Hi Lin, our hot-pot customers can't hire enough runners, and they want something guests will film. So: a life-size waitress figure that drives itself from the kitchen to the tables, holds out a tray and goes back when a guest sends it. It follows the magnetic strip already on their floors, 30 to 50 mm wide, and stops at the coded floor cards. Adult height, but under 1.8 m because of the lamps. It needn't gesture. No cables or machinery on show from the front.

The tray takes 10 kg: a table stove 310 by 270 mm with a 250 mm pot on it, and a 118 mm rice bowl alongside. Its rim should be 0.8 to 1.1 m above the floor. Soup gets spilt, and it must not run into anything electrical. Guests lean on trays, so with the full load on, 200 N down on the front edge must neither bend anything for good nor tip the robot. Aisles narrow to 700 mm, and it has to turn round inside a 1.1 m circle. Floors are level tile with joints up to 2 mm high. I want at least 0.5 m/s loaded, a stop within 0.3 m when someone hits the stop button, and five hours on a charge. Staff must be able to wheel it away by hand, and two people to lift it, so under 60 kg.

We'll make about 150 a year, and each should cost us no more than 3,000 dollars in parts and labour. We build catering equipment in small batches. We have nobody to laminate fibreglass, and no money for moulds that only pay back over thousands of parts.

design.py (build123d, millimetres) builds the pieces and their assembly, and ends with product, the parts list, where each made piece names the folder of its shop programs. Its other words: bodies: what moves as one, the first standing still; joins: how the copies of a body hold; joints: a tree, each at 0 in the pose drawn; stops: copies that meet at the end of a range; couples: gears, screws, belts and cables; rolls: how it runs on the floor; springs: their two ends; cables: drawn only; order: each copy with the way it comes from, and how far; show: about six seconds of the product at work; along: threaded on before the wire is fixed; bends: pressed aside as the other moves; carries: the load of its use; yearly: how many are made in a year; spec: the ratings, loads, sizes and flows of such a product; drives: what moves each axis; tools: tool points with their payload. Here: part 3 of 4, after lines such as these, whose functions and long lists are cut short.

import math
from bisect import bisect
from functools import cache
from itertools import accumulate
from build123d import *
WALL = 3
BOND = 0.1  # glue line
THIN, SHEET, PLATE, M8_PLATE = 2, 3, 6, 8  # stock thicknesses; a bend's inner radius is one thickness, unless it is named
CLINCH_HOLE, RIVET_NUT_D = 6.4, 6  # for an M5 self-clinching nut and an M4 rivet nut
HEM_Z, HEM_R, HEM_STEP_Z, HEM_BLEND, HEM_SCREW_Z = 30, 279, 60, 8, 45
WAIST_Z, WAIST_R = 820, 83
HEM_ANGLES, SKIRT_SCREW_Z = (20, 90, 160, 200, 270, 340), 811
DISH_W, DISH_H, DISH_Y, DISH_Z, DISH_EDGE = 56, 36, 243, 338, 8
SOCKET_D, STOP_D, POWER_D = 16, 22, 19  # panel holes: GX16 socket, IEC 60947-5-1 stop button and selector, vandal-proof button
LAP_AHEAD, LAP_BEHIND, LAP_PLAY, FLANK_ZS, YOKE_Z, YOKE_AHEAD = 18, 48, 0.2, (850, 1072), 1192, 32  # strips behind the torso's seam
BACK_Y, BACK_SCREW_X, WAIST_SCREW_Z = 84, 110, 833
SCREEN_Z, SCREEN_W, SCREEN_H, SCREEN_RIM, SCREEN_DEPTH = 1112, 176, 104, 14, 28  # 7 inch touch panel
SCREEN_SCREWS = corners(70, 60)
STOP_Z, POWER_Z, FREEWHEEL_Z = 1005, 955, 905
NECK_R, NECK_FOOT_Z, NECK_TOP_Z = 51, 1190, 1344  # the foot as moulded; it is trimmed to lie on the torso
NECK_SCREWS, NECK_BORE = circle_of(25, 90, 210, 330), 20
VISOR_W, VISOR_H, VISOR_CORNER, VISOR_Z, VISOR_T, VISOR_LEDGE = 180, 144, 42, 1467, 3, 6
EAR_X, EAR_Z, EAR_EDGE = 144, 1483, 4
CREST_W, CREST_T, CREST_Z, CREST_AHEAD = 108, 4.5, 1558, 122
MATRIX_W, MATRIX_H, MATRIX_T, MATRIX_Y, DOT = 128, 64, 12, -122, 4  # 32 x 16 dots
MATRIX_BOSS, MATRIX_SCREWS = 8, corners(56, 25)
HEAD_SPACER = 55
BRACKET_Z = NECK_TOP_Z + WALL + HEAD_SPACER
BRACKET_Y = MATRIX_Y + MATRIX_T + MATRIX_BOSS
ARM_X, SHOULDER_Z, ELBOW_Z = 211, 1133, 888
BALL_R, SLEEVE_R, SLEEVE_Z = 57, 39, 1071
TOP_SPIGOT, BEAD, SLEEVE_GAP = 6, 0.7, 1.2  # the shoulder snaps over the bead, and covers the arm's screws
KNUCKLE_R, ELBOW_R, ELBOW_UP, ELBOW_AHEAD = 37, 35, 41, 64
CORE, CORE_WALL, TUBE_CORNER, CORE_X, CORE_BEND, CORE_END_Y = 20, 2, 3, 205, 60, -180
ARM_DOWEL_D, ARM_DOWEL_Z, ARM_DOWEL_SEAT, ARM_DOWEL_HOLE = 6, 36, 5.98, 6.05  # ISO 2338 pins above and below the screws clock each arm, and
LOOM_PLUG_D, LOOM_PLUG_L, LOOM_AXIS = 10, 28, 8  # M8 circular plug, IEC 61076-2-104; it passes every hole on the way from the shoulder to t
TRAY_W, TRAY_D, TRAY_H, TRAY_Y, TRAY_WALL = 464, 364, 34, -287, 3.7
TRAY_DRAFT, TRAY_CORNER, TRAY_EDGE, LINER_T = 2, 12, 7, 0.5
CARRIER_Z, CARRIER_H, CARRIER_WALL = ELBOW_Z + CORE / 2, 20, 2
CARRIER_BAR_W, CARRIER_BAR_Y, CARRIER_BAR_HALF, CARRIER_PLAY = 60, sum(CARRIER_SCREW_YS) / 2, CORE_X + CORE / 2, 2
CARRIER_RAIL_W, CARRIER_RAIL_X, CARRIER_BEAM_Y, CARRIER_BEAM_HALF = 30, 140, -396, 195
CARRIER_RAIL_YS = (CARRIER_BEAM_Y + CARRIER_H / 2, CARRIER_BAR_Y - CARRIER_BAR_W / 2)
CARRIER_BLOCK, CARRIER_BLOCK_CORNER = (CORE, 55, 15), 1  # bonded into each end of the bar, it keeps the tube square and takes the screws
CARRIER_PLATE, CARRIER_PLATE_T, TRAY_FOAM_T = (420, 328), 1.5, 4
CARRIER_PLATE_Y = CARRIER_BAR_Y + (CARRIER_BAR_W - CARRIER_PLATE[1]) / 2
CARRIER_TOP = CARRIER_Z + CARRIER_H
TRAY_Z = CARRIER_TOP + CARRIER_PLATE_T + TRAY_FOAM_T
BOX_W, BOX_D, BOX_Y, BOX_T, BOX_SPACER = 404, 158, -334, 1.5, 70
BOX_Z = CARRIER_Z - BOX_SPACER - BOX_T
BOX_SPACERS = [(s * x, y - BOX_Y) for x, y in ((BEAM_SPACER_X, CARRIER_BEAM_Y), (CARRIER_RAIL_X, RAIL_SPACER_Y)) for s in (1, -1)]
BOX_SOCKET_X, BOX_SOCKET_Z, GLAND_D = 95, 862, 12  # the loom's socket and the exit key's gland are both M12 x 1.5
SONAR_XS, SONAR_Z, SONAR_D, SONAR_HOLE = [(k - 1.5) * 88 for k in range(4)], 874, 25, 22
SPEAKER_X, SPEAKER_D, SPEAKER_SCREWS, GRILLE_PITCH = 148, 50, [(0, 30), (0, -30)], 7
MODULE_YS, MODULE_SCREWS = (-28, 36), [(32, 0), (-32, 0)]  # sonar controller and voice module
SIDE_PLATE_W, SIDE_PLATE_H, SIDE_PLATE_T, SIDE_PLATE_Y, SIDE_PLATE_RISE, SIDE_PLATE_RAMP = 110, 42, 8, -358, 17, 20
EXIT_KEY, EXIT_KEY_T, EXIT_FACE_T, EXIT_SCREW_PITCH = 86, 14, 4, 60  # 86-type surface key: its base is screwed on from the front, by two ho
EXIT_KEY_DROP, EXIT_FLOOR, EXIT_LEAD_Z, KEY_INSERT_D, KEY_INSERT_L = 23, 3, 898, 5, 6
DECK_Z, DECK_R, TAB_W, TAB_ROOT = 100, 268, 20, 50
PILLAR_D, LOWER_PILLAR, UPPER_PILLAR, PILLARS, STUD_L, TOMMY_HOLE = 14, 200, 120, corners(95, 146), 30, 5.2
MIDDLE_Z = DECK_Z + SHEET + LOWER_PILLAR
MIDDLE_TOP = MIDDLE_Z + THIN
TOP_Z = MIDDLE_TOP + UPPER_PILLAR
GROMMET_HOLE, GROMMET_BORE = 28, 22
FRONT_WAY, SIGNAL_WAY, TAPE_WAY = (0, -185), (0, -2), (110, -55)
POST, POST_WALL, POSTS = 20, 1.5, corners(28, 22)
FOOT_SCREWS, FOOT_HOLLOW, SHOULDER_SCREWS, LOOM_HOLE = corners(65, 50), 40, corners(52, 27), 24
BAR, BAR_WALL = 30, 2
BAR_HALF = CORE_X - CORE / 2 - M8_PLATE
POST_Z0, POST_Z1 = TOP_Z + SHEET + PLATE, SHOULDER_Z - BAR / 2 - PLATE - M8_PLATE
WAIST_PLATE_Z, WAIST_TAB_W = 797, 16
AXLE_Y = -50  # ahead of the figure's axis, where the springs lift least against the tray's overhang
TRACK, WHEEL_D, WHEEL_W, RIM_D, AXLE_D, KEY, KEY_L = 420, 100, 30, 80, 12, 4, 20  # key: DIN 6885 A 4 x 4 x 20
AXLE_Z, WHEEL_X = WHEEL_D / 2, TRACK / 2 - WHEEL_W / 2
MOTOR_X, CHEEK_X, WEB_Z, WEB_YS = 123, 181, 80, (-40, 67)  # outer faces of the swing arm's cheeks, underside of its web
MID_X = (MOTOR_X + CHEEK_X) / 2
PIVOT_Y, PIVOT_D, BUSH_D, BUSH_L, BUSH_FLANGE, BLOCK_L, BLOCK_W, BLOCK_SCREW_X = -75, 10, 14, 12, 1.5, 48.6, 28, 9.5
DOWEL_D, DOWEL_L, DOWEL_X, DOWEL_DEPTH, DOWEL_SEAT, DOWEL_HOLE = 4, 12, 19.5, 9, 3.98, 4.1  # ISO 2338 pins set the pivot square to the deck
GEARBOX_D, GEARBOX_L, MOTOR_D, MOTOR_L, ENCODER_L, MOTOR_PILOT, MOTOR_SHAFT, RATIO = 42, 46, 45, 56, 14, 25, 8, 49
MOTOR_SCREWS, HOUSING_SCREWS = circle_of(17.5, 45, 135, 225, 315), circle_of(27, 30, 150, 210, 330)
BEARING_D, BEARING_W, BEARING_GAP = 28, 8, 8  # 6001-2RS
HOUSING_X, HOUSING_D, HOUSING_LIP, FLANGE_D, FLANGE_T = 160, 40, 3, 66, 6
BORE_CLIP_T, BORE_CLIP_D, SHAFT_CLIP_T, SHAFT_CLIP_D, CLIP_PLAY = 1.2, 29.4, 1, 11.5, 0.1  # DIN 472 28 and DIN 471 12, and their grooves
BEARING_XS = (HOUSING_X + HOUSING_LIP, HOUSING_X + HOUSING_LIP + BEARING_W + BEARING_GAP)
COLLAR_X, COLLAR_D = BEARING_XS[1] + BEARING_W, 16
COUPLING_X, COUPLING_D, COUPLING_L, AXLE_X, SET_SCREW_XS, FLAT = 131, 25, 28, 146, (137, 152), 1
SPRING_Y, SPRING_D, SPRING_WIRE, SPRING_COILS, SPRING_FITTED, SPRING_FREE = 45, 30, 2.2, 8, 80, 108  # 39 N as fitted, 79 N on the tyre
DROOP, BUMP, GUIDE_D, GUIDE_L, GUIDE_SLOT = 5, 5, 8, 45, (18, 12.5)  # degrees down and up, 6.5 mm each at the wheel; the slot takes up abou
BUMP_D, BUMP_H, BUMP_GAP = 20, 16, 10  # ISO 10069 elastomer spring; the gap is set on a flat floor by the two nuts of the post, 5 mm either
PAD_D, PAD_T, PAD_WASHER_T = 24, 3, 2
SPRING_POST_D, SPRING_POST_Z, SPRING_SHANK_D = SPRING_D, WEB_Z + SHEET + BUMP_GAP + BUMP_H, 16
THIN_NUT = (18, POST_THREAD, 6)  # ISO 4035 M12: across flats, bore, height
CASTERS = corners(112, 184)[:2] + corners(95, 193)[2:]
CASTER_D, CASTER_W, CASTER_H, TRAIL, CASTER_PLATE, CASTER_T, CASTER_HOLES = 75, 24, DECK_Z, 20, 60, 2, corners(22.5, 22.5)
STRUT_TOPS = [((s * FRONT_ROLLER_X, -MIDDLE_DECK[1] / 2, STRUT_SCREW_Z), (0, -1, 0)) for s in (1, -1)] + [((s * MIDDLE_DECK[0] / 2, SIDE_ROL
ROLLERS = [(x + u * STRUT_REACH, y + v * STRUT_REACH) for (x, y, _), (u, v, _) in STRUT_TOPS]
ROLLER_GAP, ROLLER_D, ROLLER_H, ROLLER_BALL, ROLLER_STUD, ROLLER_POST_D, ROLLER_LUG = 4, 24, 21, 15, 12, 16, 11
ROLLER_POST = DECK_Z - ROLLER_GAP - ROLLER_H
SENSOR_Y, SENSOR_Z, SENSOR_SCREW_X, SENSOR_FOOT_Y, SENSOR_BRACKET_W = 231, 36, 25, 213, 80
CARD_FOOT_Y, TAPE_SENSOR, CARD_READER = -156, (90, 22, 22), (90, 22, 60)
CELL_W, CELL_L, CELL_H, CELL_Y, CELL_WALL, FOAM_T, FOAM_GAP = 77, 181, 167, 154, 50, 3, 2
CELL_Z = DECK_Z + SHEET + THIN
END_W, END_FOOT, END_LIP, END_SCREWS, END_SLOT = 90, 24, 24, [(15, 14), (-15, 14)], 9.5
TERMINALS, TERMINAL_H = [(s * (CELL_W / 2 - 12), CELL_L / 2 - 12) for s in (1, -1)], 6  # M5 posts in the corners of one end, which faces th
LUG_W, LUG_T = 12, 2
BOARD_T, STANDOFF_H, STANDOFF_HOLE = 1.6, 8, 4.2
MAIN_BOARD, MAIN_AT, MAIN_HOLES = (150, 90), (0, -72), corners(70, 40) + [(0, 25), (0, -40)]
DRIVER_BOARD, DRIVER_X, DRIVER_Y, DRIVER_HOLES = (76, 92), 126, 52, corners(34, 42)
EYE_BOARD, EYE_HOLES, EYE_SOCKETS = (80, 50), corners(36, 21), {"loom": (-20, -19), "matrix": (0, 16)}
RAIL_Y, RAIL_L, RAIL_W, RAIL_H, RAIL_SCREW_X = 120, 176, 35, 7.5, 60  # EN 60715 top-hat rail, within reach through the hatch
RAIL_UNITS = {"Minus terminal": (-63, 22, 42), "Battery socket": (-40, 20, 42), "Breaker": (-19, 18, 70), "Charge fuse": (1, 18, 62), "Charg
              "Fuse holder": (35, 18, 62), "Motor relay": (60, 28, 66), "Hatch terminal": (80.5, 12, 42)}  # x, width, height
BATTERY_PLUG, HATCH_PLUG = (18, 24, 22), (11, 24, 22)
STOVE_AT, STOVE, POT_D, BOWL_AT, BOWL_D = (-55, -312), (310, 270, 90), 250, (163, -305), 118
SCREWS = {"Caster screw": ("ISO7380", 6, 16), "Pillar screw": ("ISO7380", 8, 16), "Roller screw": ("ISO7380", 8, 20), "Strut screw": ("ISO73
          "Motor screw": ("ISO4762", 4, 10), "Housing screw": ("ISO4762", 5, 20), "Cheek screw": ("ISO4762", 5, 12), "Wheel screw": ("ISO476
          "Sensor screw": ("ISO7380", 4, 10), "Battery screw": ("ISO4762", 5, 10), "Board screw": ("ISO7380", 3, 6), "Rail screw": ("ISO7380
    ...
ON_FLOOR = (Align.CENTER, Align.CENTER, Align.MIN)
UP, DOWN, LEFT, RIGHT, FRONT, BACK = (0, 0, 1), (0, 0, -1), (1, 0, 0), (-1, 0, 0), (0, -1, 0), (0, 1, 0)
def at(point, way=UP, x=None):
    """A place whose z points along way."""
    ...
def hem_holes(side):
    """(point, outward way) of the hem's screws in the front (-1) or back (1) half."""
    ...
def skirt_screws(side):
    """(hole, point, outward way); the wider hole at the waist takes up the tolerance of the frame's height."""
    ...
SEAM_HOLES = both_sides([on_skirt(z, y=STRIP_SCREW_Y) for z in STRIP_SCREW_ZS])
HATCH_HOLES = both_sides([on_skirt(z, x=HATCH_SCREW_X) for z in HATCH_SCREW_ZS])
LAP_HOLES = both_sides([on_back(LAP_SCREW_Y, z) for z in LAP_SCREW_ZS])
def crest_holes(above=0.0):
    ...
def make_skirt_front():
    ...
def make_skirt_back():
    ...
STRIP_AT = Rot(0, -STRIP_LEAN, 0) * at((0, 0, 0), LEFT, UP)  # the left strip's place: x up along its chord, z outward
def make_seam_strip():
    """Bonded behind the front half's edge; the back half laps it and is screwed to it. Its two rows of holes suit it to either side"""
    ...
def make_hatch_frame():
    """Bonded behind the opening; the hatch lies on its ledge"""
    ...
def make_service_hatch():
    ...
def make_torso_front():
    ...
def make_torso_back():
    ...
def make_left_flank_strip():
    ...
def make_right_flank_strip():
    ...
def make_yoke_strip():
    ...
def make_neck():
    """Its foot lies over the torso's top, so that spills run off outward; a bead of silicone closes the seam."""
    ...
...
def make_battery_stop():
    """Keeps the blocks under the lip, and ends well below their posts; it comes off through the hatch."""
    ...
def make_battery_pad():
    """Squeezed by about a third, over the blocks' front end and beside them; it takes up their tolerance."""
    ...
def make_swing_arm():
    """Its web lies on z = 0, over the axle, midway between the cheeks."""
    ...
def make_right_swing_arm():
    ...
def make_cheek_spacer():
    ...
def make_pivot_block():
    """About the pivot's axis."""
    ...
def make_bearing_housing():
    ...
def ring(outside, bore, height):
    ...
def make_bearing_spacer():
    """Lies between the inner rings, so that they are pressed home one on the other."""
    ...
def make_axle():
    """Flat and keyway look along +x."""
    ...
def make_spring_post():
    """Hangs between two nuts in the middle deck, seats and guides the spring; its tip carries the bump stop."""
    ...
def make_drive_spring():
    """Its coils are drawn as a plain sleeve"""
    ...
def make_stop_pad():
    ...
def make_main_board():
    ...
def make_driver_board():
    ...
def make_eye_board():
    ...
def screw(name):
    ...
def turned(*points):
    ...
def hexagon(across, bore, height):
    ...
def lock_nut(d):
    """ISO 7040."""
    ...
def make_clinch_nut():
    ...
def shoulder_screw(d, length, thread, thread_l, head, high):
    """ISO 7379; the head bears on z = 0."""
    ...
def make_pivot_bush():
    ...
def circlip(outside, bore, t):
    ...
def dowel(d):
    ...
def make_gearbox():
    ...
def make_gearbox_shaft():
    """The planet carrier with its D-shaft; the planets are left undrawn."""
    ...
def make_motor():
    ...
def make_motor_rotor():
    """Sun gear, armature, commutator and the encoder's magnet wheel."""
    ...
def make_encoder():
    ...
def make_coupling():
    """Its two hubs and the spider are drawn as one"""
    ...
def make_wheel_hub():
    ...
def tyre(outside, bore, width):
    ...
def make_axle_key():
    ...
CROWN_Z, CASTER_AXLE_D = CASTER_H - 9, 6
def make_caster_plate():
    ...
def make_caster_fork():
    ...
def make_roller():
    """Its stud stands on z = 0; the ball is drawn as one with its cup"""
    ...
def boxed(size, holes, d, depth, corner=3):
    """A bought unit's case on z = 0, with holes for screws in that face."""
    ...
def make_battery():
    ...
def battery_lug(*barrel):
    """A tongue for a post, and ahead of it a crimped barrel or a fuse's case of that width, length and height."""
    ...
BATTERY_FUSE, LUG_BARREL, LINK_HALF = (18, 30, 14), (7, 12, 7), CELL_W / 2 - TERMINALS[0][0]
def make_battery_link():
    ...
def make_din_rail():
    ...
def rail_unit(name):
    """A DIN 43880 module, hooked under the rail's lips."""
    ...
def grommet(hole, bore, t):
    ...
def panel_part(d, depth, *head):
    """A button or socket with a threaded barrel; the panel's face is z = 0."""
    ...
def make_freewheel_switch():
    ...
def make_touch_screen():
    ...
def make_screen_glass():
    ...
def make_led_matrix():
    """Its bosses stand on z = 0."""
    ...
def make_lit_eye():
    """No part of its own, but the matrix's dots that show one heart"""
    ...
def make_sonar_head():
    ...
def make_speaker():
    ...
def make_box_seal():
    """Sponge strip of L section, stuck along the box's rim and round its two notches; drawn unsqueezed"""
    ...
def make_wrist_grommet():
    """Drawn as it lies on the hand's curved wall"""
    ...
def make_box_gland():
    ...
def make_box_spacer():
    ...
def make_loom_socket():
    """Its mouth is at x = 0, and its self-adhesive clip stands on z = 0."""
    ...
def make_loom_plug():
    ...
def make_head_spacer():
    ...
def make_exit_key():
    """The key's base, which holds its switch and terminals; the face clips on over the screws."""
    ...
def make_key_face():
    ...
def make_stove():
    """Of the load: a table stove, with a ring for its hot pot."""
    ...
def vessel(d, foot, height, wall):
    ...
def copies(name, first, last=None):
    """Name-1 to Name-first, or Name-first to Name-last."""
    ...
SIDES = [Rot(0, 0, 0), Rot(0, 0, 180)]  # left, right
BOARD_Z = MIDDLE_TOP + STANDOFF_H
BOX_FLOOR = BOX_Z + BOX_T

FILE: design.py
POST_TOP, POST_Y = CELL_Z + CELL_H + TERMINAL_H, CELL_Y + TERMINALS[0][1]
POST_XS = sorted(side * CELL_W / 2 + x for side in (1, -1) for x, _ in TERMINALS)  # plus, the two that are linked, minus
PLUG_AT, HATCH_PLUG_AT = ((RAIL_UNITS[name][0], RAIL_Y, MIDDLE_TOP + RAIL_UNITS[name][2]) for name in ("Battery socket", "Hatch terminal"))
COUPLERS = [at((122, 0, SHOULDER_Z - BAR / 2), DOWN), Pos(135, BOX_Y - 60, BOX_FLOOR)]  # of the tray's loom at the shoulder, and of the exit key's lead
BOX_SOCKET, BOX_GLAND = (Pos(0, BOX_Y, BOX_Z) * at(*way) for way in BOX_WAYS)
SOCKET_FLANGE, SOCKET_DEPTH = 3, 16


def on_axle(x, y=0, way=LEFT):
    return [Pos(0, AXLE_Y + y) * side * at((x, 0, AXLE_Z), way) for side in SIDES]


def spots(points, z, way=UP):
    return [at((x, y, z), way) for x, y in points]


if __name__ == "__main__":
    tray_at, box_at = Pos(0, TRAY_Y, TRAY_Z), Pos(0, BOX_Y, BOX_Z)
    arms = [Pos(side * ARM_X, 0, 0) for side in (1, -1)]
    grips = [Pos(0, SIDE_PLATE_Y, TRAY_Z + TRAY_H) * turn * Pos(TRAY_W / 2 + BOND, 0) * Rot(0, TRAY_DRAFT, 0) * at((0, 0, 0), LEFT) for turn in SIDES]
    battery_ends = [Pos(0, CELL_Y, CELL_Z) * turn * Pos(0, CELL_L / 2) for turn in SIDES]  # rear, front
    wall_pads = [at((side * (CELL_W + FOAM_GAP), CELL_Y, CELL_Z + CELL_WALL / 2), (-side, 0, 0)) for side in (1, -1)]
    screen_at, matrix_at = at((0, BACK_Y, SCREEN_Z), BACK), at((0, BRACKET_Y, VISOR_Z), FRONT)
    eye_board_at = at((0, BRACKET_Y + THIN + STANDOFF_H, VISOR_Z), BACK, RIGHT)
    modules = [Pos(0, BOX_Y + y, BOX_FLOOR) for y in MODULE_YS]
    speakers = [Pos(side * SPEAKER_X, BOX_Y, BOX_FLOOR) for side in (1, -1)]
    box_spacers = [(x, BOX_Y + y) for x, y in BOX_SPACERS]
    sensor_screws = [(side * SENSOR_SCREW_X, 0) for side in (1, -1)]
    in_core = Pos(0, 0, CORE_WALL - CORE)
    card_at = Pos(0, CARD_FOOT_Y - SENSOR_FOOT_Y)
    hem_nuts = [at(*hole) * at((0, 0, HEM_TAB_R - SHEET - HEM_R), DOWN) for hole in hem_holes(-1) + hem_holes(1)]
    waist_nuts = [at((0, side * (WAIST_TAB_Y - SHEET), z), (0, -side, 0)) for z in (SKIRT_SCREW_Z, WAIST_SCREW_Z) for side in (1, -1)]
    strut_nuts = [at(*top) * at((0, 0, -THIN), DOWN) for top in STRUT_TOPS]
    liner_top = TRAY_Z + TRAY_WALL + LINER_T
    key_at = grips[0] * Pos(0, -EXIT_KEY_DROP, SIDE_PLATE_T)
    on_rail = {name: Pos(x, RAIL_Y, MIDDLE_TOP) * rail_unit(name) for name, (x, _, _) in RAIL_UNITS.items()}
    guides, guide_end = both_drives(MID_X, SPRING_Y), SPRING_POST_Z - GUIDE_L

    def each(places, piece):
        return [place * piece for place in places]

    assembly = Compound(children=[
        # chassis
        Pos(0, 0, DECK_Z) * make_bottom_deck(),  # Bottom deck-1
        Pos(0, 0, MIDDLE_Z) * make_middle_deck(),  # Middle deck-1
        Pos(0, 0, TOP_Z) * make_top_deck(),  # Top deck-1
        *each(spots(PILLARS, DECK_Z + SHEET), make_lower_pillar()),  # Lower pillar
        *each(spots(PILLARS, MIDDLE_TOP), make_upper_pillar()),  # Upper pillar
        *each(spots(PILLARS, DECK_Z, DOWN) + spots(PILLARS, TOP_Z + SHEET), screw("Pillar screw")),  # Pillar screw
        *each(spots(PILLARS, MIDDLE_Z + (THIN + STUD_L) / 2), turned((0, 0), (4, 0), (4, -STUD_L), (0, -STUD_L))),  # Pillar stud
        *each(spots([DRIVE_WAY, FRONT_WAY], DECK_Z) + spots([(0, 0)], WAIST_PLATE_Z), grommet(GROMMET_HOLE, GROMMET_BORE, SHEET)),  # Grommet
        *each(spots([SIGNAL_WAY, TAPE_WAY], MIDDLE_Z), grommet(GROMMET_HOLE, GROMMET_BORE, THIN)),  # Deck grommet
        *each(spots(CASTERS, 0), make_caster_plate()),  # Caster plate
        *each(spots(CASTERS, 0), make_caster_fork()),  # Caster fork
        *each([at((x - CASTER_W / 2, y + TRAIL, CASTER_D / 2), LEFT) for x, y in CASTERS], tyre(CASTER_D, CASTER_AXLE_D + 0.1, CASTER_W)),  # Caster wheel
        *each(spots(CASTER_SCREWS, CASTER_H - CASTER_T, DOWN), screw("Caster screw")),  # Caster screw
        *each(spots(CASTER_SCREWS, DECK_Z + SHEET), lock_nut(6)),  # Caster nut
        *each(spots(ROLLERS, DECK_Z - ROLLER_POST), make_roller_post()),  # Roller post
        *each(spots(ROLLERS, DECK_Z - ROLLER_POST), make_roller()),  # Anti-tip roller
        *each([at((*spot, DECK_Z + SHEET), UP, -Vector(way)) for spot, (_, way) in zip(ROLLERS, STRUT_TOPS)], make_roller_strut()),  # Roller strut
        *each(spots(ROLLERS, DECK_Z + 2 * SHEET), screw("Roller screw")),  # Roller screw
        *each([at(*top) * Pos(0, 0, SHEET) for top in STRUT_TOPS], screw("Strut screw")),  # Strut screw
        *each(hem_nuts + spots(BATTERY_SCREWS, DECK_Z, DOWN) + waist_nuts + strut_nuts, make_clinch_nut()),  # Clinch nut
        # drive units
        Pos(MID_X, AXLE_Y, WEB_Z) * make_swing_arm(),  # Swing arm-1
        Pos(-MID_X, AXLE_Y, WEB_Z) * make_right_swing_arm(),  # Right swing arm-1
        *each(spots(both_drives(MID_X, PIVOT_Y), AXLE_Z), make_pivot_block()),  # Pivot block

        *each(spots(BLOCK_DOWELS, DECK_Z - DOWEL_DEPTH), dowel(DOWEL_D)),  # Block dowel
        *each(on_axle(MID_X + BLOCK_L / 2, PIVOT_Y) + on_axle(MID_X - BLOCK_L / 2, PIVOT_Y, way=RIGHT), make_pivot_bush()),  # Pivot bush
        *each(on_axle(CHEEK_X, PIVOT_Y), shoulder_screw(PIVOT_D, CHEEK_X - MOTOR_X - SHEET, 8, 13, 16, 7)),  # Pivot bolt
        *each(on_axle(MOTOR_X, PIVOT_Y, way=RIGHT), lock_nut(8)),  # Pivot nut
        *each(spots(BLOCK_SCREWS, DECK_Z + SHEET), screw("Block screw")),  # Block screw
        *each(on_axle(MOTOR_X), make_gearbox()),  # Gearbox
        *each(on_axle(MOTOR_X), make_gearbox_shaft()),  # Gearbox shaft
        *each(on_axle(MOTOR_X), make_motor()),  # Motor
        *each(on_axle(MOTOR_X), make_motor_rotor()),  # Motor rotor
        *each(on_axle(MOTOR_X), make_encoder()),  # Encoder
        *each([place * Pos(p) for place in on_axle(MOTOR_X + SHEET) for p in MOTOR_SCREWS], screw("Motor screw")),  # Motor screw
        *each(on_axle(COUPLING_X), make_coupling()),  # Coupling
        *each([place * at((d / 2 - FLAT + 8, 0, 0), LEFT) for x, d in zip(SET_SCREW_XS, (MOTOR_SHAFT, AXLE_D)) for place in on_axle(x)], turned((0, -8), (1.55, -8), (2, -7.5), (2, 0), (1, 0), (1, -3), (0, -3))),  # Set screw
        *each(on_axle(HOUSING_X), make_bearing_housing()),  # Bearing housing
        *each([place * Pos(p) for place in on_axle(CHEEK_X + FLANGE_T) for p in HOUSING_SCREWS], screw("Housing screw")),  # Housing screw
        *each([place * Pos(p) for place in on_axle(MOTOR_X + SHEET) for p in HOUSING_SCREWS], make_cheek_spacer()),  # Cheek spacer
        *each([place * at((*p, 0), DOWN) for place in on_axle(MOTOR_X) for p in HOUSING_SCREWS], screw("Cheek screw")),  # Cheek screw
        *each(on_axle(BEARING_XS[0]) + on_axle(BEARING_XS[1]), ring(BEARING_D, 17.2, BEARING_W)),  # Bearing outer ring
        *each(on_axle(BEARING_XS[0]) + on_axle(BEARING_XS[1]), ring(17.1, AXLE_D, BEARING_W)),  # Bearing inner ring
        *each(on_axle(BEARING_XS[0] + BEARING_W), make_bearing_spacer()),  # Bearing spacer
        *each(on_axle(COLLAR_X), circlip(BORE_CLIP_D, BEARING_D - 3.5, BORE_CLIP_T)),  # Bore circlip
        *each(on_axle(BEARING_XS[0] - SHAFT_CLIP_T), circlip(AXLE_D + 3.5, SHAFT_CLIP_D, SHAFT_CLIP_T)),  # Axle circlip
        *each(on_axle(AXLE_X), make_axle()),  # Axle
        *each(on_axle(AXLE_X), make_axle_key()),  # Axle key
        *each(on_axle(WHEEL_X), make_wheel_hub()),  # Wheel hub
        *each(on_axle(WHEEL_X), tyre(WHEEL_D, RIM_D, WHEEL_W)),  # Tyre
        *each(on_axle(WHEEL_X + WHEEL_W), ring(20, 5.3, 1.5)),  # Wheel washer
        *each(on_axle(WHEEL_X + WHEEL_W + 1.5), screw("Wheel screw")),  # Wheel screw
        *each(spots(guides, SPRING_POST_Z), make_spring_post()),  # Spring post
        *each(spots(guides, MIDDLE_Z, DOWN) + spots(guides, MIDDLE_TOP), hexagon(*THIN_NUT)),  # Post nut
        *each(spots(guides, WEB_Z + SHEET), make_drive_spring()),  # Drive spring
        *each(spots(guides, SPRING_POST_Z - BUMP_H), ring(BUMP_D, GUIDE_D + 0.5, BUMP_H)),  # Bump stop
        *each(spots(guides, guide_end, DOWN), shoulder_screw(GUIDE_D, GUIDE_L, 6, 11, 13, 5.5)),  # Guide bolt
        *each(spots(guides, guide_end), ring(PAD_D, GUIDE_D + 0.4, PAD_WASHER_T)),  # Pad washer
        *each(spots(guides, guide_end + PAD_WASHER_T), make_stop_pad()),  # Stop pad
        # floor sensors and battery
        *each([place * Pos(0, 0, DECK_Z - SHEET) for place in (card_at, Rot(0, 0, 180))], make_sensor_bracket()),  # Sensor bracket
        *each(spots(BRACKET_SCREWS, DECK_Z - SHEET, DOWN), screw("Bracket screw")),  # Bracket screw
        *each(spots(BRACKET_SCREWS, DECK_Z + SHEET), lock_nut(5)),  # Bracket nut
        at((0, -SENSOR_Y, SENSOR_Z), FRONT) * boxed(TAPE_SENSOR, sensor_screws, 4, 9),  # Tape sensor-1
        card_at * at((0, SENSOR_Y, SENSOR_Z), BACK) * boxed(CARD_READER, sensor_screws, 4, 9),  # Card reader-1
        *each([place * at((x, SENSOR_Y - SHEET, SENSOR_Z), FRONT) for place in (card_at, Rot(0, 0, 180)) for x, _ in sensor_screws], screw("Sensor screw")),  # Sensor screw
        Pos(0, CELL_Y, DECK_Z + SHEET) * make_battery_tray(),  # Battery tray-1
        *each(spots([(side * CELL_W / 2, CELL_Y) for side in (1, -1)], CELL_Z), make_battery()),  # Battery
        battery_ends[1] * make_battery_end(),  # Battery end-1
        battery_ends[0] * make_battery_stop(),  # Battery stop-1
        *each([battery_ends[1] * Pos(0, -END_LIP / 2 - 1, CELL_H + FOAM_GAP - FOAM_T)] + wall_pads, make_battery_pad()),  # Battery pad
        *each(spots(BATTERY_SCREWS, CELL_Z + THIN), screw("Battery screw")),  # Battery screw
        Pos(POST_XS[0], POST_Y, POST_TOP) * battery_lug(*BATTERY_FUSE),  # Battery fuse-1
        Pos(0, POST_Y, POST_TOP) * make_battery_link(),  # Battery link-1
        Pos(POST_XS[3], POST_Y, POST_TOP) * battery_lug(*LUG_BARREL),  # Battery lug-1
        *each(spots([(x, POST_Y) for x in POST_XS], POST_TOP + LUG_T), screw("Terminal screw")),  # Terminal screw
        # electrics on the middle deck
        Pos(*MAIN_AT, BOARD_Z) * make_main_board(),  # Main board-1
        *each(spots([(DRIVER_X, DRIVER_Y), (-DRIVER_X, DRIVER_Y)], BOARD_Z), make_driver_board()),  # Driver board
        *each(spots(BOARD_SCREWS, MIDDLE_Z), ring(STANDOFF_HOLE, 3, THIN + STANDOFF_H)),  # Board standoff
        *each(spots(BOARD_SCREWS, BOARD_Z + BOARD_T) + [eye_board_at * Pos(x, y, BOARD_T) for x, y in EYE_HOLES], screw("Board screw")),  # Board screw
        Pos(0, RAIL_Y, MIDDLE_TOP) * make_din_rail(),  # DIN rail-1
        *each(spots(RAIL_SCREWS, MIDDLE_TOP + 1), screw("Rail screw")),  # Rail screw
        *each(spots(RAIL_SCREWS, MIDDLE_Z, DOWN), lock_nut(5)),  # Rail nut
        on_rail["Minus terminal"],  # Minus terminal-1
        on_rail["Battery socket"],  # Battery socket-1
        on_rail["Breaker"],  # Breaker-1
        on_rail["Charge fuse"],  # Charge fuse-1
        on_rail["Charge diode"],  # Charge diode-1
        on_rail["Fuse holder"],  # Fuse holder-1
        on_rail["Motor relay"],  # Motor relay-1
        on_rail["Hatch terminal"],  # Hatch terminal-1
        Pos(PLUG_AT) * Box(*BATTERY_PLUG, align=ON_FLOOR),  # Battery plug-1
        Pos(HATCH_PLUG_AT) * Box(*HATCH_PLUG, align=ON_FLOOR),  # Hatch plug-1
        # body frame
        Pos(0, 0, TOP_Z + SHEET) * make_foot_plate(),  # Foot plate-1
        *each(spots(POSTS, POST_Z0), make_body_post()),  # Body post
        Pos(0, 0, WAIST_PLATE_Z) * make_waist_plate(),  # Waist plate-1
        Pos(0, 0, POST_Z1) * make_top_plate(),  # Top plate-1
        *each(spots(FOOT_SCREWS, POST_Z0), screw("Foot screw")),  # Foot screw
        *each(spots(FOOT_SCREWS, TOP_Z, DOWN), lock_nut(8)),  # Foot nut
        Pos(0, 0, POST_Z1 + M8_PLATE) * make_shoulder_plate(),  # Shoulder plate-1
        Pos(0, 0, SHOULDER_Z) * make_shoulder_bar(),  # Shoulder bar-1
        *each([at((way[0] * BAR_HALF, 0, SHOULDER_Z), way) for way in (LEFT, RIGHT)], make_end_plate()),  # End plate
        *each([at((way[0] * BAR_HALF, 0, SHOULDER_Z + s * ARM_DOWEL_Z), way) for way in (LEFT, RIGHT) for s in (1, -1)], dowel(ARM_DOWEL_D)),  # Arm dowel
        Pos(0, 0, SHOULDER_Z + BAR / 2) * make_neck_post(),  # Neck post-1
        Pos(0, 0, NECK_TOP_Z - WALL - PLATE) * make_neck_flange(),  # Neck flange-1
        *each(spots(SHOULDER_SCREWS, POST_Z1 + M8_PLATE + PLATE), screw("Shoulder screw")),  # Shoulder screw
        *each([at((side * BACK_SCREW_X, BAR_WALL - BAR / 2, SHOULDER_Z), BACK) for side in (1, -1)], make_back_spacer()),  # Back spacer
        *each([at((side * BACK_SCREW_X, -BAR / 2, SHOULDER_Z), FRONT) for side in (1, -1)], screw("Spacer screw")),  # Spacer screw
        # skirt
        make_skirt_front(),  # Skirt front-1
        make_skirt_back(),  # Skirt back-1
        *each([at(*hole) for _, *hole in skirt_screws(-1) + skirt_screws(1)], screw("Skirt screw")),  # Skirt screw
        *each([turn * STRIP_AT for turn in SIDES], make_seam_strip()),  # Seam strip
        *each([at(*hole) for hole in SEAM_HOLES], screw("Seam screw")),  # Seam screw
        make_hatch_frame(),  # Hatch frame-1
        make_service_hatch(),  # Service hatch-1
        *each([at(*hole) for hole in HATCH_HOLES], screw("Hatch screw")),  # Hatch screw
        at((0, DISH_Y, DISH_Z), BACK) * panel_part(SOCKET_D, 16, (10, 0), (10, 2), (8, 2), (8, 7), (6.5, 7), (6.5, 0), (0, 0)),  # Charge socket-1
        at((0, DISH_Y - WALL, DISH_Z), FRONT) * hexagon(SOCKET_D + 3, SOCKET_D, 3),  # Socket nut-1
        at((0, DISH_Y, DISH_Z), BACK) * turned((7.75, 2), (10, 2), (10, 9), (0, 9), (0, 7), (7.75, 7)),  # Socket cap-1
        # torso
        make_torso_front(),  # Torso front-1
        make_torso_back(),  # Torso back-1
        make_left_flank_strip(),  # Left flank strip-1
        make_right_flank_strip(),  # Right flank strip-1
        make_yoke_strip(),  # Yoke strip-1
        *each([at(*hole) for hole in LAP_HOLES], screw("Lap screw")),  # Lap screw
        *each([at(*hole) * Pos(0, 0, -WALL - play - 10) for holes, play in ((SEAM_HOLES + HATCH_HOLES, BOND), (LAP_HOLES, LAP_PLAY + BOND)) for hole in holes], ring(RIVET_NUT_D, 4, 10)),  # Strip nut
        *each([at((0, way[1] * WAIST_R, WAIST_SCREW_Z), way) for way in (FRONT, BACK)] + [at((side * BACK_SCREW_X, BACK_Y, SHOULDER_Z), BACK) for side in (1, -1)], screw("Torso screw")),  # Torso screw
        screen_at * make_touch_screen(),  # Touch screen-1
        screen_at * Pos(0, 0, 6) * make_screen_glass(),  # Screen glass-1
        *each([screen_at * Pos(x, y, 6) for x, y in SCREEN_SCREWS], screw("Screen screw")),  # Screen screw
        at((0, BACK_Y, STOP_Z), BACK) * panel_part(STOP_D, 42, (15, 0), (15, 8), (11, 10), (11, 16), (20, 18), (20, 25), (14, 29), (0, 30)),  # Stop button-1
        at((0, BACK_Y - WALL, STOP_Z), FRONT) * hexagon(STOP_D + 5, STOP_D, 5),  # Stop nut-1
        at((0, BACK_Y, POWER_Z), BACK) * panel_part(POWER_D, 34, (11, 0), (10, 2), (7.5, 2), (7.5, 1.5), (0, 1.5)),  # Power button-1
        at((0, BACK_Y - WALL, POWER_Z), FRONT) * hexagon(POWER_D + 3, POWER_D, 3),  # Power nut-1
        at((0, BACK_Y, FREEWHEEL_Z), BACK) * make_freewheel_switch(),  # Freewheel switch-1
        at((0, BACK_Y - WALL, FREEWHEEL_Z), FRONT) * hexagon(STOP_D + 5, STOP_D, 5),  # Freewheel nut-1
        # arms
        Pos(CORE_X, 0, ELBOW_Z) * make_left_arm_core(),  # Left arm core-1
        Pos(-CORE_X, 0, ELBOW_Z) * make_right_arm_core(),  # Right arm core-1
        *each([turn * Pos(CORE_X, 0, ELBOW_Z) * at(*hole) * in_core for turn in SIDES for hole in CORE_SHOULDER_HOLES], screw("Arm screw")),  # Arm screw
        *each([turn * Pos(ARM_X, 0, SHOULDER_Z) for turn in SIDES], make_shoulder()),  # Shoulder
        *each([arm * Pos(0, 0, ELBOW_Z + ELBOW_UP) for arm in arms], make_upper_arm()),  # Upper arm
        *each([arm * Pos(0, 0, ELBOW_Z) for arm in arms], make_elbow()),  # Elbow
        make_left_forearm(),  # Left forearm-1
        make_right_forearm(),  # Right forearm-1
        make_wrist_grommet(),  # Wrist grommet-1
        *each([at((ARM_X, 0, SLEEVE_Z + TOP_SPIGOT - PLATE)), at((-ARM_X, 0, SLEEVE_Z + TOP_SPIGOT), DOWN, RIGHT),
               at((ARM_X, -ELBOW_AHEAD - PLATE / 2, ELBOW_Z), BACK), at((-ARM_X, PLATE / 2 - ELBOW_AHEAD, ELBOW_Z), FRONT, RIGHT)], make_arm_disc()),  # Arm disc
        # tray
        Pos(0, CARRIER_BAR_Y, CARRIER_Z + CARRIER_H / 2) * make_carrier_bar(),  # Carrier bar-1
        *each(spots([(side * CARRIER_RAIL_X, CARRIER_RAIL_YS[0]) for side in (1, -1)], CARRIER_Z + CARRIER_H / 2), make_carrier_rail()),  # Carrier rail
        Pos(0, CARRIER_BEAM_Y, CARRIER_Z + CARRIER_H / 2) * make_carrier_beam(),  # Carrier beam-1
        Pos(0, CARRIER_PLATE_Y, CARRIER_TOP) * make_carrier_plate(),  # Carrier plate-1
        *each([Pos(side * CORE_X, 0, ELBOW_Z) * at(*hole) * in_core for side in (1, -1) for hole in CORE_CARRIER_HOLES], screw("Carrier screw")),  # Carrier screw
        *each(spots([(side * CORE_X, CARRIER_BAR_Y) for side in (1, -1)], CARRIER_Z + CARRIER_WALL + CARRIER_BLOCK[2] / 2), make_carrier_block()),  # Carrier block
        Pos(0, CARRIER_PLATE_Y, TRAY_Z - TRAY_FOAM_T) * make_tray_foam(),  # Tray foam-1
        tray_at * make_tray(),  # Tray-1
        tray_at * Pos(0, 0, TRAY_WALL) * make_tray_liner(),  # Tray liner-1
        grips[0] * make_key_plate(),  # Key plate-1
        grips[1] * make_side_plate(),  # Side plate-1
        *each([key_at * Pos(x, y) for x, y in EXIT_KEY_HOLES], turned((2, 0), (KEY_INSERT_D / 2, 0), (KEY_INSERT_D / 2, -KEY_INSERT_L), (2, -KEY_INSERT_L))),  # Key insert
        key_at * make_exit_key(),  # Exit key-1
        key_at * Pos(0, 0, EXIT_KEY_T) * make_key_face(),  # Key face-1
        *each([key_at * Pos(x, y, EXIT_FLOOR) for x, y in EXIT_KEY_HOLES], screw("Key screw")),  # Key screw
        *each(COUPLERS, make_loom_socket()),  # Loom socket
        *each(COUPLERS, make_loom_plug()),  # Loom plug
        box_at * make_sensor_box(),  # Sensor box-1
        box_at * make_box_seal(),  # Box seal-1
        Pos(BOX_W / 2, SIDE_PLATE_Y, EXIT_LEAD_Z) * make_lead_cover(),  # Lead cover-1
        BOX_SOCKET * panel_part(GLAND_D, SOCKET_DEPTH, (8, 0), (8, SOCKET_FLANGE), (4, SOCKET_FLANGE), (4, -4), (0, -4)),  # Box socket-1
        BOX_SOCKET * Pos(0, 0, SOCKET_FLANGE) * turned((0, -6), (4, -6), (4, 0), (LOOM_PLUG_D / 2, 0), (LOOM_PLUG_D / 2, LOOM_PLUG_L), (0, LOOM_PLUG_L)),  # Box plug-1
        BOX_GLAND * make_box_gland(),  # Box gland-1
        *each([place * at((0, 0, -BOX_T), DOWN) for place in (BOX_SOCKET, BOX_GLAND)], hexagon(*THIN_NUT)),  # Box nut
        *each(spots(box_spacers, CARRIER_Z), ring(RIVET_NUT_D, 4, 10)),  # Spacer nut
        *each(spots(box_spacers, BOX_FLOOR), make_box_spacer()),  # Box spacer
        *each(spots(box_spacers, BOX_Z, DOWN), screw("Box screw")),  # Box screw
        *each([at((x, BOX_Y - BOX_D / 2, SONAR_Z), FRONT) for x in SONAR_XS], make_sonar_head()),  # Sonar head
        modules[0] * boxed((80, 44, 16), MODULE_SCREWS, 3, 6),  # Sonar controller-1
        modules[1] * boxed((80, 40, 14), MODULE_SCREWS, 3, 6),  # Voice module-1
        *each(speakers, make_speaker()),  # Speaker
        *each([place * at((x, y, -BOX_T), DOWN) for places, holes in ((modules, MODULE_SCREWS), (speakers, SPEAKER_SCREWS)) for place in places for x, y in holes], screw("Module screw")),  # Module screw
        # neck and head
        make_neck(),  # Neck-1
        make_head(),  # Head-1
        *each([at((way[0] * (EAR_X + BOND), 0, EAR_Z), way) for way in (LEFT, RIGHT)], make_ear_cap()),  # Ear cap
        *each([at(*hole) * Pos(0, 0, -10) for hole in crest_holes(-BOND)] + [screen_at * Pos(x, y, -10) for x, y in SCREEN_SCREWS], ring(RIVET_NUT_D, 4, 10)),  # Rivet nut
        *each(spots(NECK_SCREWS, NECK_TOP_Z + WALL), make_head_spacer()),  # Head spacer
        Pos(0, 0, BRACKET_Z) * make_head_bracket(),  # Head bracket-1
        *each(spots(NECK_SCREWS, BRACKET_Z + THIN), screw("Head screw")),  # Head screw
        matrix_at * make_led_matrix(),  # LED matrix-1
        *each([matrix_at * Pos(side * (MATRIX_W / 4 + 1), 0, MATRIX_BOSS + MATRIX_T) for side in (1, -1)], make_lit_eye()),  # Lit eye
        *each([matrix_at * at((x, y, -THIN), DOWN) for x, y in MATRIX_SCREWS], screw("Matrix screw")),  # Matrix screw
        *each([at((x, BRACKET_Y, VISOR_Z + z), BACK) for x, z in EYE_HOLES], ring(STANDOFF_HOLE, 3, THIN + STANDOFF_H)),  # Eye standoff
        eye_board_at * make_eye_board(),  # Eye board-1
        make_visor_tape(),  # Visor tape-1
        make_visor_mask(),  # Visor mask-1
        make_visor(),  # Visor-1
        make_crest(),  # Crest-1
        *each([at(*hole) for hole in crest_holes(CREST_T + BOND)], screw("Crest screw")),  # Crest screw
        # the load
        Pos(*STOVE_AT, liner_top) * make_stove(),  # Stove-1
        Pos(*STOVE_AT, liner_top + STOVE[2] + 8) * vessel(POT_D, 200, 45, 1.5),  # Hot pot-1
        Pos(*BOWL_AT, liner_top) * vessel(BOWL_D, 60, 62, 4),  # Bowl-1
    ])


# ======================================================================== product
WHITE, RED, STEEL_GREY = "#f1eee4 paint", "#d0121c paint", "dark grey paint"
S235, ALU, ALU_SHEET, ZINC = "mild steel S235", "aluminium 6061-T6", "aluminium 5052-H32", "zinc steel"
GEARMOTOR = "DC motor 24 V 25 W with 49:1 planetary gearbox and Hall encoder, 122 rpm, 2.1 A"
CASTER, WHEEL = "swivel castor 75 x 24, soft tread, double ball race, top plate 60 x 60, 100 high, 60 kg", "drive wheel 100 x 30, polyurethane on aluminium, keyed bore 12"
MATRIX, SCREEN = "red LED dot matrix 32 x 16, 4 mm pitch, 5 V 3 W", "7 inch serial touch screen 12 V 4 W"
EXIT, COUPLER = "touch exit key, 86 x 86 x 18, surface mounting, 12 V 0.3 W, dry contact", "M8 cable plug and socket, keyed, 5 poles, 3 A, in a self-adhesive clip"
BATTERY_TERMINAL, HATCH_TERMINAL = (f"DIN rail plug-in terminal with keyed, latching plug, {kind}" for kind in ("2 poles, 32 A", "3 poles, 10 A"))


def thread(d, start, end, male=False, pitch=None):
    return {"male": male, "d": d, "pitch": pitch or {3: 0.5, 4: 0.7, 5: 0.8, 6: 1, 8: 1.25}[d], "from": list(start), "to": list(end)}


def tapped(d, holes, depth):
    return [thread(d, (x, y, 0), (x, y, depth)) for x, y in holes]


def bought(name, finish, grams, threads=(), **more):
    return {"bought": name, "finish": finish, "grams": grams, **({"threads": list(threads)} if threads else {}), **more}


MADE = [(["Skirt front", "Skirt back", "Service hatch", "Tray", "Side plate", "Key plate", "Upper arm", "Ear cap"], "ABS", WHITE), (["Torso front", "Torso back", "Crest"], "ABS", RED),
        (["Head", "Neck", "Left forearm", "Right forearm"], "PA6", WHITE), (["Shoulder", "Elbow"], "PA6", RED), (["Arm disc"], "ABS", "black plastic"),
        (["Seam strip", "Hatch frame"], "ABS", "white plastic"), (["Left flank strip", "Right flank strip", "Yoke strip"], "PA12", "grey plastic"),
        (["Visor"], "acrylic", "#140a0c clear"), (["Visor mask"], "PET", "black plastic"), (["Tray liner"], "stainless steel 304", "stainless steel"), (["Sensor box", "Carrier plate"], ALU_SHEET, WHITE),
        (["Head bracket"], ALU_SHEET, "black paint"), (["Sensor bracket", "Roller strut"], ALU_SHEET, "aluminium"), (["Pivot block", "Bearing housing", "Bearing spacer", "Cheek spacer", "Spring post", "Roller post", "Carrier block"], ALU, "aluminium"),
        (["Carrier bar", "Carrier rail", "Carrier beam"], ALU, WHITE),
        (["Bottom deck", "Middle deck", "Top deck", "Foot plate", "Body post", "Waist plate", "Top plate", "Shoulder plate", "Shoulder bar", "End plate", "Neck post",
          "Neck flange", "Battery tray", "Battery end", "Battery stop"], S235, STEEL_GREY), (["Swing arm", "Right swing arm", "Left arm core", "Right arm core"], S235, ZINC),
        (["Lower pillar", "Upper pillar", "Back spacer"], "free-cutting steel 11SMnPb30", ZINC), (["Axle"], "steel C45", "blackened steel"),
        (["Drive spring"], "spring steel", "blackened steel"), (["Stop pad"], "rubber", "black rubber"), (["Battery pad", "Visor tape"], "foam", "black foam"), (["Tray foam", "Lead cover"], "foam", "white foam"),
        (["Main board", "Driver board", "Eye board"], "FR4", "green plastic")]

pieces = {name: {"folder": name.lower().replace(" ", "_"), "material": material, "finish": finish} for names, material, finish in MADE for name in names}
pieces |= {name: {"bought": f"{kind} M{d}x{length}"} for name, (kind, d, length) in SCREWS.items()}
for name, finish in (("Skirt screw", WHITE), ("Seam screw", WHITE), ("Lap screw", RED)):
    pieces[name]["finish"] = finish
pieces |= {f"{name} nut": {"bought": f"ISO7040 M{d}"} for name, d in (("Pivot", 8), ("Foot", 8), ("Caster", 6), ("Bracket", 5), ("Rail", 5))}
pieces |= {
    "Clinch nut": {"bought": "CLINCH M5"}, "Set screw": {"bought": "ISO4026 M4x8"}, "Pillar stud": {"bought": f"ROD M8x{STUD_L}"},
    "Post nut": {"bought": "ISO4035 M12x1.5"}, "Box nut": {"bought": "ISO4035 M12x1.5"}, "Box gland": {"bought": "GLAND M12"},
    "Block dowel": {"bought": f"ISO2338 {DOWEL_D}x{DOWEL_L}"}, "Arm dowel": {"bought": f"ISO2338 {ARM_DOWEL_D}x{DOWEL_L}"}, "Key insert": {"bought": f"INSERT M4x{KEY_INSERT_L}"},
    "Bearing outer ring": {"bought": "BEARING 6001"}, "Bearing inner ring": {"bought": "BEARING 6001"},
    "Board standoff": {"bought": "STANDOFF M3x10"}, "Eye standoff": {"bought": "STANDOFF M3x10"},
    "Gearbox": bought(GEARMOTOR, "steel", 210, tapped(4, MOTOR_SCREWS, -9)), "Gearbox shaft": bought(GEARMOTOR, "steel", 110),
    "Motor": bought(GEARMOTOR, ZINC, 220), "Motor rotor": bought(GEARMOTOR, "copper", 130), "Encoder": bought(GEARMOTOR, "black plastic", 15),
    "Coupling": bought("jaw coupling D25 L28, bores 8 and 12, 5 N m", "aluminium", 30,
                       [thread(4, (COUPLING_D / 2, 0, x - COUPLING_X), (d / 2, 0, x - COUPLING_X)) for x, d in zip(SET_SCREW_XS, (MOTOR_SHAFT, AXLE_D))]),

    "Wheel hub": bought(WHEEL, "aluminium", 160), "Tyre": bought(WHEEL, "#c8781e rubber", 100, material="TPU"),
    "Axle key": bought("parallel key DIN 6885 A 4 x 4 x 20", "steel", 2), "Wheel washer": bought("fender washer 5.3 x 20 x 1.5", ZINC, 3),
    "Bore circlip": bought("circlip DIN 472 28", "blackened steel", 2, flexible=True), "Axle circlip": bought("circlip DIN 471 12", "blackened steel", 0.5, flexible=True),
    "Pivot bush": bought("flanged sintered bronze bush 10 x 14 x 12", "bronze", 8, material="sintered bronze"),
    "Pivot bolt": bought("shoulder screw ISO 7379 10 x 55, M8", "blackened steel", 48, [thread(8, (0, 0, -55), (0, 0, -68), True)]),
    "Guide bolt": bought(f"shoulder screw ISO 7379 {GUIDE_D} x {GUIDE_L}, M6", "blackened steel", 25, [thread(6, (0, 0, -GUIDE_L), (0, 0, -GUIDE_L - 11), True)]),
    "Bump stop": bought(f"elastomer spring ISO 10069 {BUMP_D} x 8.5 x {BUMP_H}, polyurethane 80 Shore A", "#c8781e rubber", 5, material="TPU"),
    "Pad washer": bought("large washer ISO 7093 8.4 x 24 x 2", ZINC, 6),
    "Caster plate": bought(CASTER, ZINC, 90), "Caster fork": bought(CASTER, ZINC, 105), "Caster wheel": bought(CASTER, "grey rubber", 95),
    "Anti-tip roller": bought("ball transfer unit, stainless, 15 mm ball, M8 stud, 500 N", "blackened steel", 50, [thread(8, (0, 0, 0), (0, 0, ROLLER_STUD), True)]),
    "Grommet": bought("open rubber grommet 28 x 22 for 3 mm sheet", "black rubber", 3, material="rubber"),
    "Deck grommet": bought("open rubber grommet 28 x 22 for 2 mm sheet", "black rubber", 3, material="rubber"),
    "Wrist grommet": bought("split rubber grommet 13 x 5 for a 3 mm wall", "black rubber", 1, material="rubber"),
    "Box seal": bought("self-adhesive edge seal, closed-cell EPDM sponge, L section, 3 thick", "white foam", 8, material="foam"),
    "Box socket": bought("M8 panel socket with gasket, keyed, 5 poles, 3 A, IP67", "nickel", 10, [thread(GLAND_D, (0, 0, 0), (0, 0, -12), True, 1.5), thread(8, (0, 0, SOCKET_FLANGE), (0, 0, -4), pitch=1)]),
    "Box plug": bought("M8 cable plug, keyed, 5 poles, 3 A, IP67", "black plastic", 6, [thread(8, (0, 0, 0), (0, 0, -6), True, 1)]),
    "Loom socket": bought(COUPLER, "black plastic", 8), "Loom plug": bought(COUPLER, "nickel", 6),
    "Tape sensor": bought("magnetic guide sensor, 8 points, RS-485, 12 V 0.5 W", "black plastic", 80, tapped(4, [(SENSOR_SCREW_X, 0), (-SENSOR_SCREW_X, 0)], 9)),
    "Card reader": bought("RFID floor card reader 125 kHz, RS-485, 12 V 1 W", "grey plastic", 110, tapped(4, [(SENSOR_SCREW_X, 0), (-SENSOR_SCREW_X, 0)], 9)),
    "Battery": bought("sealed lead-acid battery 12 V 22 Ah, 181 x 77 x 167, M5 posts", "#23282e plastic", 6200,
                      [thread(5, (x, y, CELL_H + TERMINAL_H), (x, y, CELL_H + TERMINAL_H - 10)) for x, y in TERMINALS]),
    "Battery fuse": bought("post-mounted fuse holder with 20 A 58 V fuse", "red plastic", 20), "Battery link": bought("battery link, M5, 24 between holes", "copper", 7),
    "Battery lug": bought("ring terminal M5 for 2.5 mm2", "copper", 3),
    "Battery socket": bought(BATTERY_TERMINAL, "grey plastic", 35), "Battery plug": bought(BATTERY_TERMINAL, "green plastic", 15),
    "Hatch terminal": bought(HATCH_TERMINAL, "grey plastic", 22), "Hatch plug": bought(HATCH_TERMINAL, "green plastic", 10),
    "Charge fuse": bought("DIN rail fuse holder with 3 A fuse", "grey plastic", 60), "Charge diode": bought("DIN rail blocking diode, Schottky 5 A 60 V", "grey plastic", 25),
    "DIN rail": bought("top-hat rail 35 x 7.5 x 176", ZINC, 57), "Breaker": bought("DC circuit breaker 16 A 60 V for DIN rail", "white plastic", 110),
    "Fuse holder": bought("DIN rail fuse holder with 3 A fuse", "grey plastic", 60), "Motor relay": bought("DIN rail power relay, coil 24 V 1 W, contact 20 A", "#2a62b8 plastic", 90),
    "Minus terminal": bought("DIN rail distribution terminal, 6 ways, 32 A", "#3a4a9a plastic", 45),
    "Charge socket": bought("GX16 panel socket, 3 poles, 5 A, moulded on its lead", "nickel", 12, [thread(SOCKET_D, (0, 0, 0), (0, 0, -12), True, 1)]),
    "Socket cap": bought("push-on dust cap for GX16, on a strap", "black rubber", 2, material="rubber"),
    "Socket nut": bought("panel nut M16 x 1", "nickel", 3, [thread(SOCKET_D, (0, 0, 0), (0, 0, 3), pitch=1)]),
    "Stop button": bought("emergency stop button 22 mm, latching, normally closed, 24 V 3 A", "red plastic", 45, [thread(STOP_D, (0, 0, 0), (0, 0, -12), True, 1.5)]),
    "Freewheel switch": bought("selector switch 22 mm, two positions, three normally closed contacts, 24 V 5 A", "black plastic", 50, [thread(STOP_D, (0, 0, 0), (0, 0, -12), True, 1.5)]),
    **dict.fromkeys(("Stop nut", "Freewheel nut"), bought("panel nut M22 x 1.5", "black plastic", 3, [thread(STOP_D, (0, 0, 0), (0, 0, 5), pitch=1.5)])),
    "Power button": bought("latching push button 19 mm, 24 V 5 A", "stainless steel", 22, [thread(POWER_D, (0, 0, 0), (0, 0, -12), True, 1)]),
    "Power nut": bought("panel nut M19 x 1", "nickel", 3, [thread(POWER_D, (0, 0, 0), (0, 0, 3), pitch=1)]),
    "Touch screen": bought(SCREEN, "black plastic", 380), "Screen glass": bought(SCREEN, "#1c2f6e plastic", 35),
    "Exit key": bought(EXIT, "black plastic", 55), "Key face": bought(EXIT, "black plastic", 25),
    "Box spacer": bought("hexagon spacer M4 x 70, male and female", "aluminium", 8, [*tapped(4, [(0, 0)], 10), thread(4, (0, 0, BOX_SPACER), (0, 0, BOX_SPACER + 8), True)]),
    "Sonar head": bought("sealed ultrasonic sensor head 40 kHz, 22 mm, snap collar", "black plastic", 14),
    "Sonar controller": bought("four-channel ultrasonic controller, RS-485, 12 V 0.5 W", "black plastic", 45, tapped(3, MODULE_SCREWS, 6)),
    "Voice module": bought("voice playback module with amplifier, RS-485, 12 V 6 W", "grey plastic", 40, tapped(3, MODULE_SCREWS, 6)),
    "Speaker": bought("loudspeaker 50 mm, 8 ohm 3 W", "black plastic", 50, tapped(3, SPEAKER_SCREWS, 5)),
    **dict.fromkeys(("Rivet nut", "Strip nut", "Spacer nut"), bought("flush rivet nut M4", ZINC, 1, tapped(4, [(0, 0)], 10))),
    "Head spacer": bought("hexagon spacer M5 x 55, male and female", "brass", 24, [thread(5, (0, 0, 0), (0, 0, -12), True), thread(5, (0, 0, HEAD_SPACER), (0, 0, HEAD_SPACER - 10))]),
    "LED matrix": bought(MATRIX, "black plastic", 70, tapped(3, MATRIX_SCREWS, MATRIX_BOSS)), "Lit eye": bought(MATRIX, "#ff2a30 plastic", 1),
    "Stove": bought("portable table stove", "black paint", 1600, prop=True), "Hot pot": bought("hot pot 250 mm", "stainless steel", 600, prop=True),
    "Bowl": bought("rice bowl", "black plastic", 120, prop=True)}


def nth(k, *names):
    return [f"{name}-{k}" for name in names]


def put(names, way=UP, travel=40, **more):
    return {"put": [names] if isinstance(names, str) else names, "from": list(way), "travel": travel, **more}


def first(name):
    return {"put": [name]}


def group(name, *steps):
    return {"group": name, "steps": list(steps)}


bodies, joints, couples, drives, stops, bends, springs, joins, drive_steps = {"chassis": []}, [], [], [], [], [], [], [], []
for k, (side, s) in enumerate((("left", 1), ("right", -1)), 1):
    out, inward, flats, arm = (s, 0, 0), (-s, 0, 0), (0, s, 0), ("Swing arm-1", "Right swing arm-1")[k - 1]
    motor_screws, housing_screws, cheek_spacers, cheek_screws = (copies(name, 4 * k - 3, 4 * k) for name in ("Motor screw", "Housing screw", "Cheek spacer", "Cheek screw"))
    bodies[f"{side} swing"] = ([arm] + nth(k, "Pivot bolt", "Pivot nut", "Gearbox", "Motor", "Encoder", "Bearing housing", "Bearing outer ring", "Bore circlip")
                               + nth(k + 2, "Bearing outer ring") + motor_screws + housing_screws + cheek_spacers + cheek_screws)
    bodies[f"{side} wheel"] = (nth(k, "Axle", "Gearbox shaft", "Coupling", "Set screw", "Bearing inner ring", "Bearing spacer", "Axle circlip", "Axle key", "Wheel hub", "Tyre", "Wheel washer", "Wheel screw")
                               + nth(k + 2, "Set screw", "Bearing inner ring"))
    bodies[f"{side} rotor"] = nth(k, "Motor rotor")
    # no catch holds the swing arm: its spring presses the tyre on the floor, and only a dip in the floor lets it droop below 0
    joints += [{"name": f"{side} suspension", "type": "hinge", "on": "chassis", "moves": f"{side} swing", "at": [s * MID_X, AXLE_Y + PIVOT_Y, AXLE_Z], "axis": LEFT,
                "range": [-DROOP, BUMP], "holds_by": "load"},
               {"name": f"{side} wheel", "type": "hinge", "on": f"{side} swing", "moves": f"{side} wheel", "at": [s * TRACK / 2, AXLE_Y, AXLE_Z], "axis": LEFT},
               {"name": f"{side} rotor", "type": "hinge", "on": f"{side} swing", "moves": f"{side} rotor", "at": [s * (MOTOR_X - GEARBOX_L), AXLE_Y, AXLE_Z], "axis": LEFT}]
    couples.append({"follows": f"{side} rotor", "drive": f"{side} wheel", "ratio": RATIO, "between": nth(k, "Motor rotor", "Gearbox shaft"), "unit": True})
    drives.append({"joint": f"{side} wheel", "by": nth(k, "Motor", "Motor rotor"), "rated": 1.57, "peak": 3.6, "speed": 732, "brake": False})
    stops.append({"joint": f"{side} suspension", "at": -DROOP, "between": [arm, f"Stop pad-{k}"]})
    bends.append([f"Bump stop-{k}", arm])  # the arm meets it after 6 mm of the wheel's rise
    guide = both_drives(MID_X, SPRING_Y)[k - 1]
    springs.append({"copy": f"Drive spring-{k}", "from": ["chassis", [*guide, WEB_Z + SHEET + SPRING_FITTED]], "to": [f"{side} swing", [*guide, WEB_Z + SHEET]]})
    joins += [[f"{name}-{n}", f"Pivot block-{k}", "press"] for name in ("Pivot bush", "Block dowel") for n in (k, k + 2)]
    joins += [[f"Bearing inner ring-{n}", f"Axle-{k}", "press"] for n in (k, k + 2)]
    joins += [[*nth(k, "Bore circlip", "Bearing housing"), "snap"], [*nth(k, "Axle circlip", "Axle"), "snap"], [*nth(k, "Stop pad", "Guide bolt"), "press"],
              [*nth(k, "Bump stop", "Spring post"), "glue"]]
    drive_steps += [
        group(f"{side} axle", first(f"Axle-{k}"), put(nth(k + 2, "Bearing outer ring", "Bearing inner ring"), inward), put(f"Bearing spacer-{k}", inward),
              put(nth(k, "Bearing outer ring", "Bearing inner ring"), inward), put(f"Axle circlip-{k}", inward), put(f"Axle key-{k}", flats, 10)),
        group(f"{side} hub", first(f"Bearing housing-{k}"), put(f"@{side} axle", out, 60), put(f"Bore circlip-{k}", out, 50)),
        group(f"{side} stop", first(f"Guide bolt-{k}"), put(f"Pad washer-{k}", UP, 60), put(f"Stop pad-{k}", UP, 60)),
        group(f"{side} post", first(f"Spring post-{k}"), put(f"Post nut-{k}"), put(f"Bump stop-{k}", DOWN)),
        group(f"{side} pivot", first(f"Pivot block-{k}"), put(f"Pivot bush-{k}", out), put(f"Pivot bush-{k + 2}", inward), put([f"Block dowel-{k}", f"Block dowel-{k + 2}"])),
        group(f"{side} drive", first(arm), put(cheek_spacers, DOWN, 70), put(cheek_screws, inward, 20),
              put(nth(k, "Gearbox", "Gearbox shaft", "Motor", "Motor rotor", "Encoder"), inward), put(motor_screws, out, 20),
              put(f"Coupling-{k}", out, 70), put(f"@{side} hub", out, 50), put(housing_screws, out), put([f"Set screw-{k}", f"Set screw-{k + 2}"], flats, 20),
              put(nth(k, "Wheel hub", "Tyre"), out), put(f"Wheel washer-{k}", out), put(f"Wheel screw-{k}", out),
              put(f"@{side} pivot", UP, 60), put(f"Pivot bolt-{k}", out, 80), put(f"Pivot nut-{k}", inward, 20))]
for k, (x, y) in enumerate(CASTERS, 1):
    bodies[f"caster {k}"], bodies[f"caster wheel {k}"] = nth(k, "Caster fork"), nth(k, "Caster wheel")
    joints += [{"name": f"swivel {k}", "type": "hinge", "on": "chassis", "moves": f"caster {k}", "at": [x, y, CROWN_Z], "axis": UP},
               {"name": f"caster wheel {k}", "type": "hinge", "on": f"caster {k}", "moves": f"caster wheel {k}", "at": [x, y + TRAIL, CASTER_D / 2], "axis": LEFT}]

ARMS = [(k, f"{side} forearm-1", f"{side} arm core-1") for k, side in ((1, "Left"), (2, "Right"))]
# MIG fillet welds
joins += [[post, plate, "weld"] for post in copies("Body post", 4) for plate in nth(1, "Foot plate", "Waist plate", "Top plate")]
joins += [["Shoulder bar-1", other, "weld"] for other in ("Shoulder plate-1", "End plate-1", "End plate-2", "Neck post-1")] + [["Neck post-1", "Neck flange-1", "weld"]]
# TIG welds, dressed flush on top
joins += [[rail, tube, "weld"] for rail in copies("Carrier rail", 2) for tube in nth(1, "Carrier bar", "Carrier beam")]
# structural acrylic adhesive, with a primer on PA6 and PA12; visor, mask, tray, seal, lead cover, battery pads and the loom's clips are held by adhesive film
CARRIER_TUBES = nth(1, "Carrier bar", "Carrier beam") + copies("Carrier rail", 2)
joins += [["Carrier plate-1", other, "glue"] for other in (*CARRIER_TUBES, "Tray foam-1")] + [["Tray foam-1", "Tray-1", "glue"], ["Box seal-1", "Sensor box-1", "glue"], ["Lead cover-1", "Sensor box-1", "glue"]]
joins += [[block, "Carrier bar-1", "glue"] for block in copies("Carrier block", 2)]
LAP_STRIPS = nth(1, "Left flank strip", "Right flank strip", "Yoke strip")
joins += [[a, b, "glue"] for a, b in (("Visor-1", "Visor mask-1"), ("Visor mask-1", "Visor tape-1"), ("Visor tape-1", "Head-1"), ("Hatch frame-1", "Skirt back-1"), ("Key plate-1", "Tray-1"),
                                      ("Side plate-1", "Tray-1"), ("Battery pad-1", "Battery end-1"), ("Loom socket-1", "Shoulder bar-1"), ("Loom socket-2", "Sensor box-1"),
                                      *((strip, "Torso front-1") for strip in LAP_STRIPS))]
for k, forearm, core in ARMS:
    joins += [[a, b, "glue"] for a, b in (nth(k, "Upper arm", "Elbow"), nth(k, "Arm disc", "Upper arm"), (f"Arm disc-{k + 2}", f"Elbow-{k}"),
                                          (f"Arm disc-{k + 2}", forearm), (forearm, f"Elbow-{k}"), (f"Arm disc-{k}", core), (f"Arm disc-{k + 2}", core),
                                          (f"Ear cap-{k}", "Head-1"), (f"Seam strip-{k}", "Skirt front-1"), (f"Battery pad-{k + 1}", "Battery tray-1"))]
    joins.append([*nth(k, "Shoulder", "Upper arm"), "snap"])
    joins += [[pin, f"End plate-{k}", "press"] for pin in copies("Arm dowel", 2 * k - 1, 2 * k)]
# standoffs and clinch nuts are self-clinching: the sheet flows into a groove of their shank, which is drawn plain
joins += [[nut, sheet, "press"] for sheet, numbers in (("Bottom deck-1", (1, 10)), ("Waist plate-1", (11, 14)), ("Middle deck-1", (15, 18))) for nut in copies("Clinch nut", *numbers)]
joins += [[standoff, sheet, "press"] for name, count, sheet in (("Board standoff", len(BOARD_SCREWS), "Middle deck-1"), ("Eye standoff", 4, "Head bracket-1"))
          for standoff in copies(name, count)]
# a rivet nut is upset behind the wall; its bulge isn't drawn
joins += [[nut, "Head-1", "crimp"] for nut in copies("Rivet nut", 2)] + [[nut, "Torso back-1", "crimp"] for nut in copies("Rivet nut", 3, 6)]
joins += [[nut, tube, "crimp"] for nut, tube in zip(copies("Spacer nut", 4), ["Carrier beam-1"] * 2 + copies("Carrier rail", 2))]
STRIP_NUTS = list(zip(copies("Strip nut", 16), ["Seam strip-1"] * 3 + ["Seam strip-2"] * 3 + ["Hatch frame-1"] * 4 + [LAP_STRIPS[k] for k in (0, 0, 2, 1, 1, 2)], SEAM_HOLES + HATCH_HOLES + LAP_HOLES))
joins += [[nut, strip, "crimp"] for nut, strip, _ in STRIP_NUTS]
joins += [[insert, "Key plate-1", "press"] for insert in copies("Key insert", 2)] + [["Socket cap-1", "Charge socket-1", "press"]]
joins += [[head, "Sensor box-1", "snap"] for head in copies("Sonar head", 4)]
joins += [[f"{name}-1", "DIN rail-1", "snap"] for name in RAIL_UNITS]
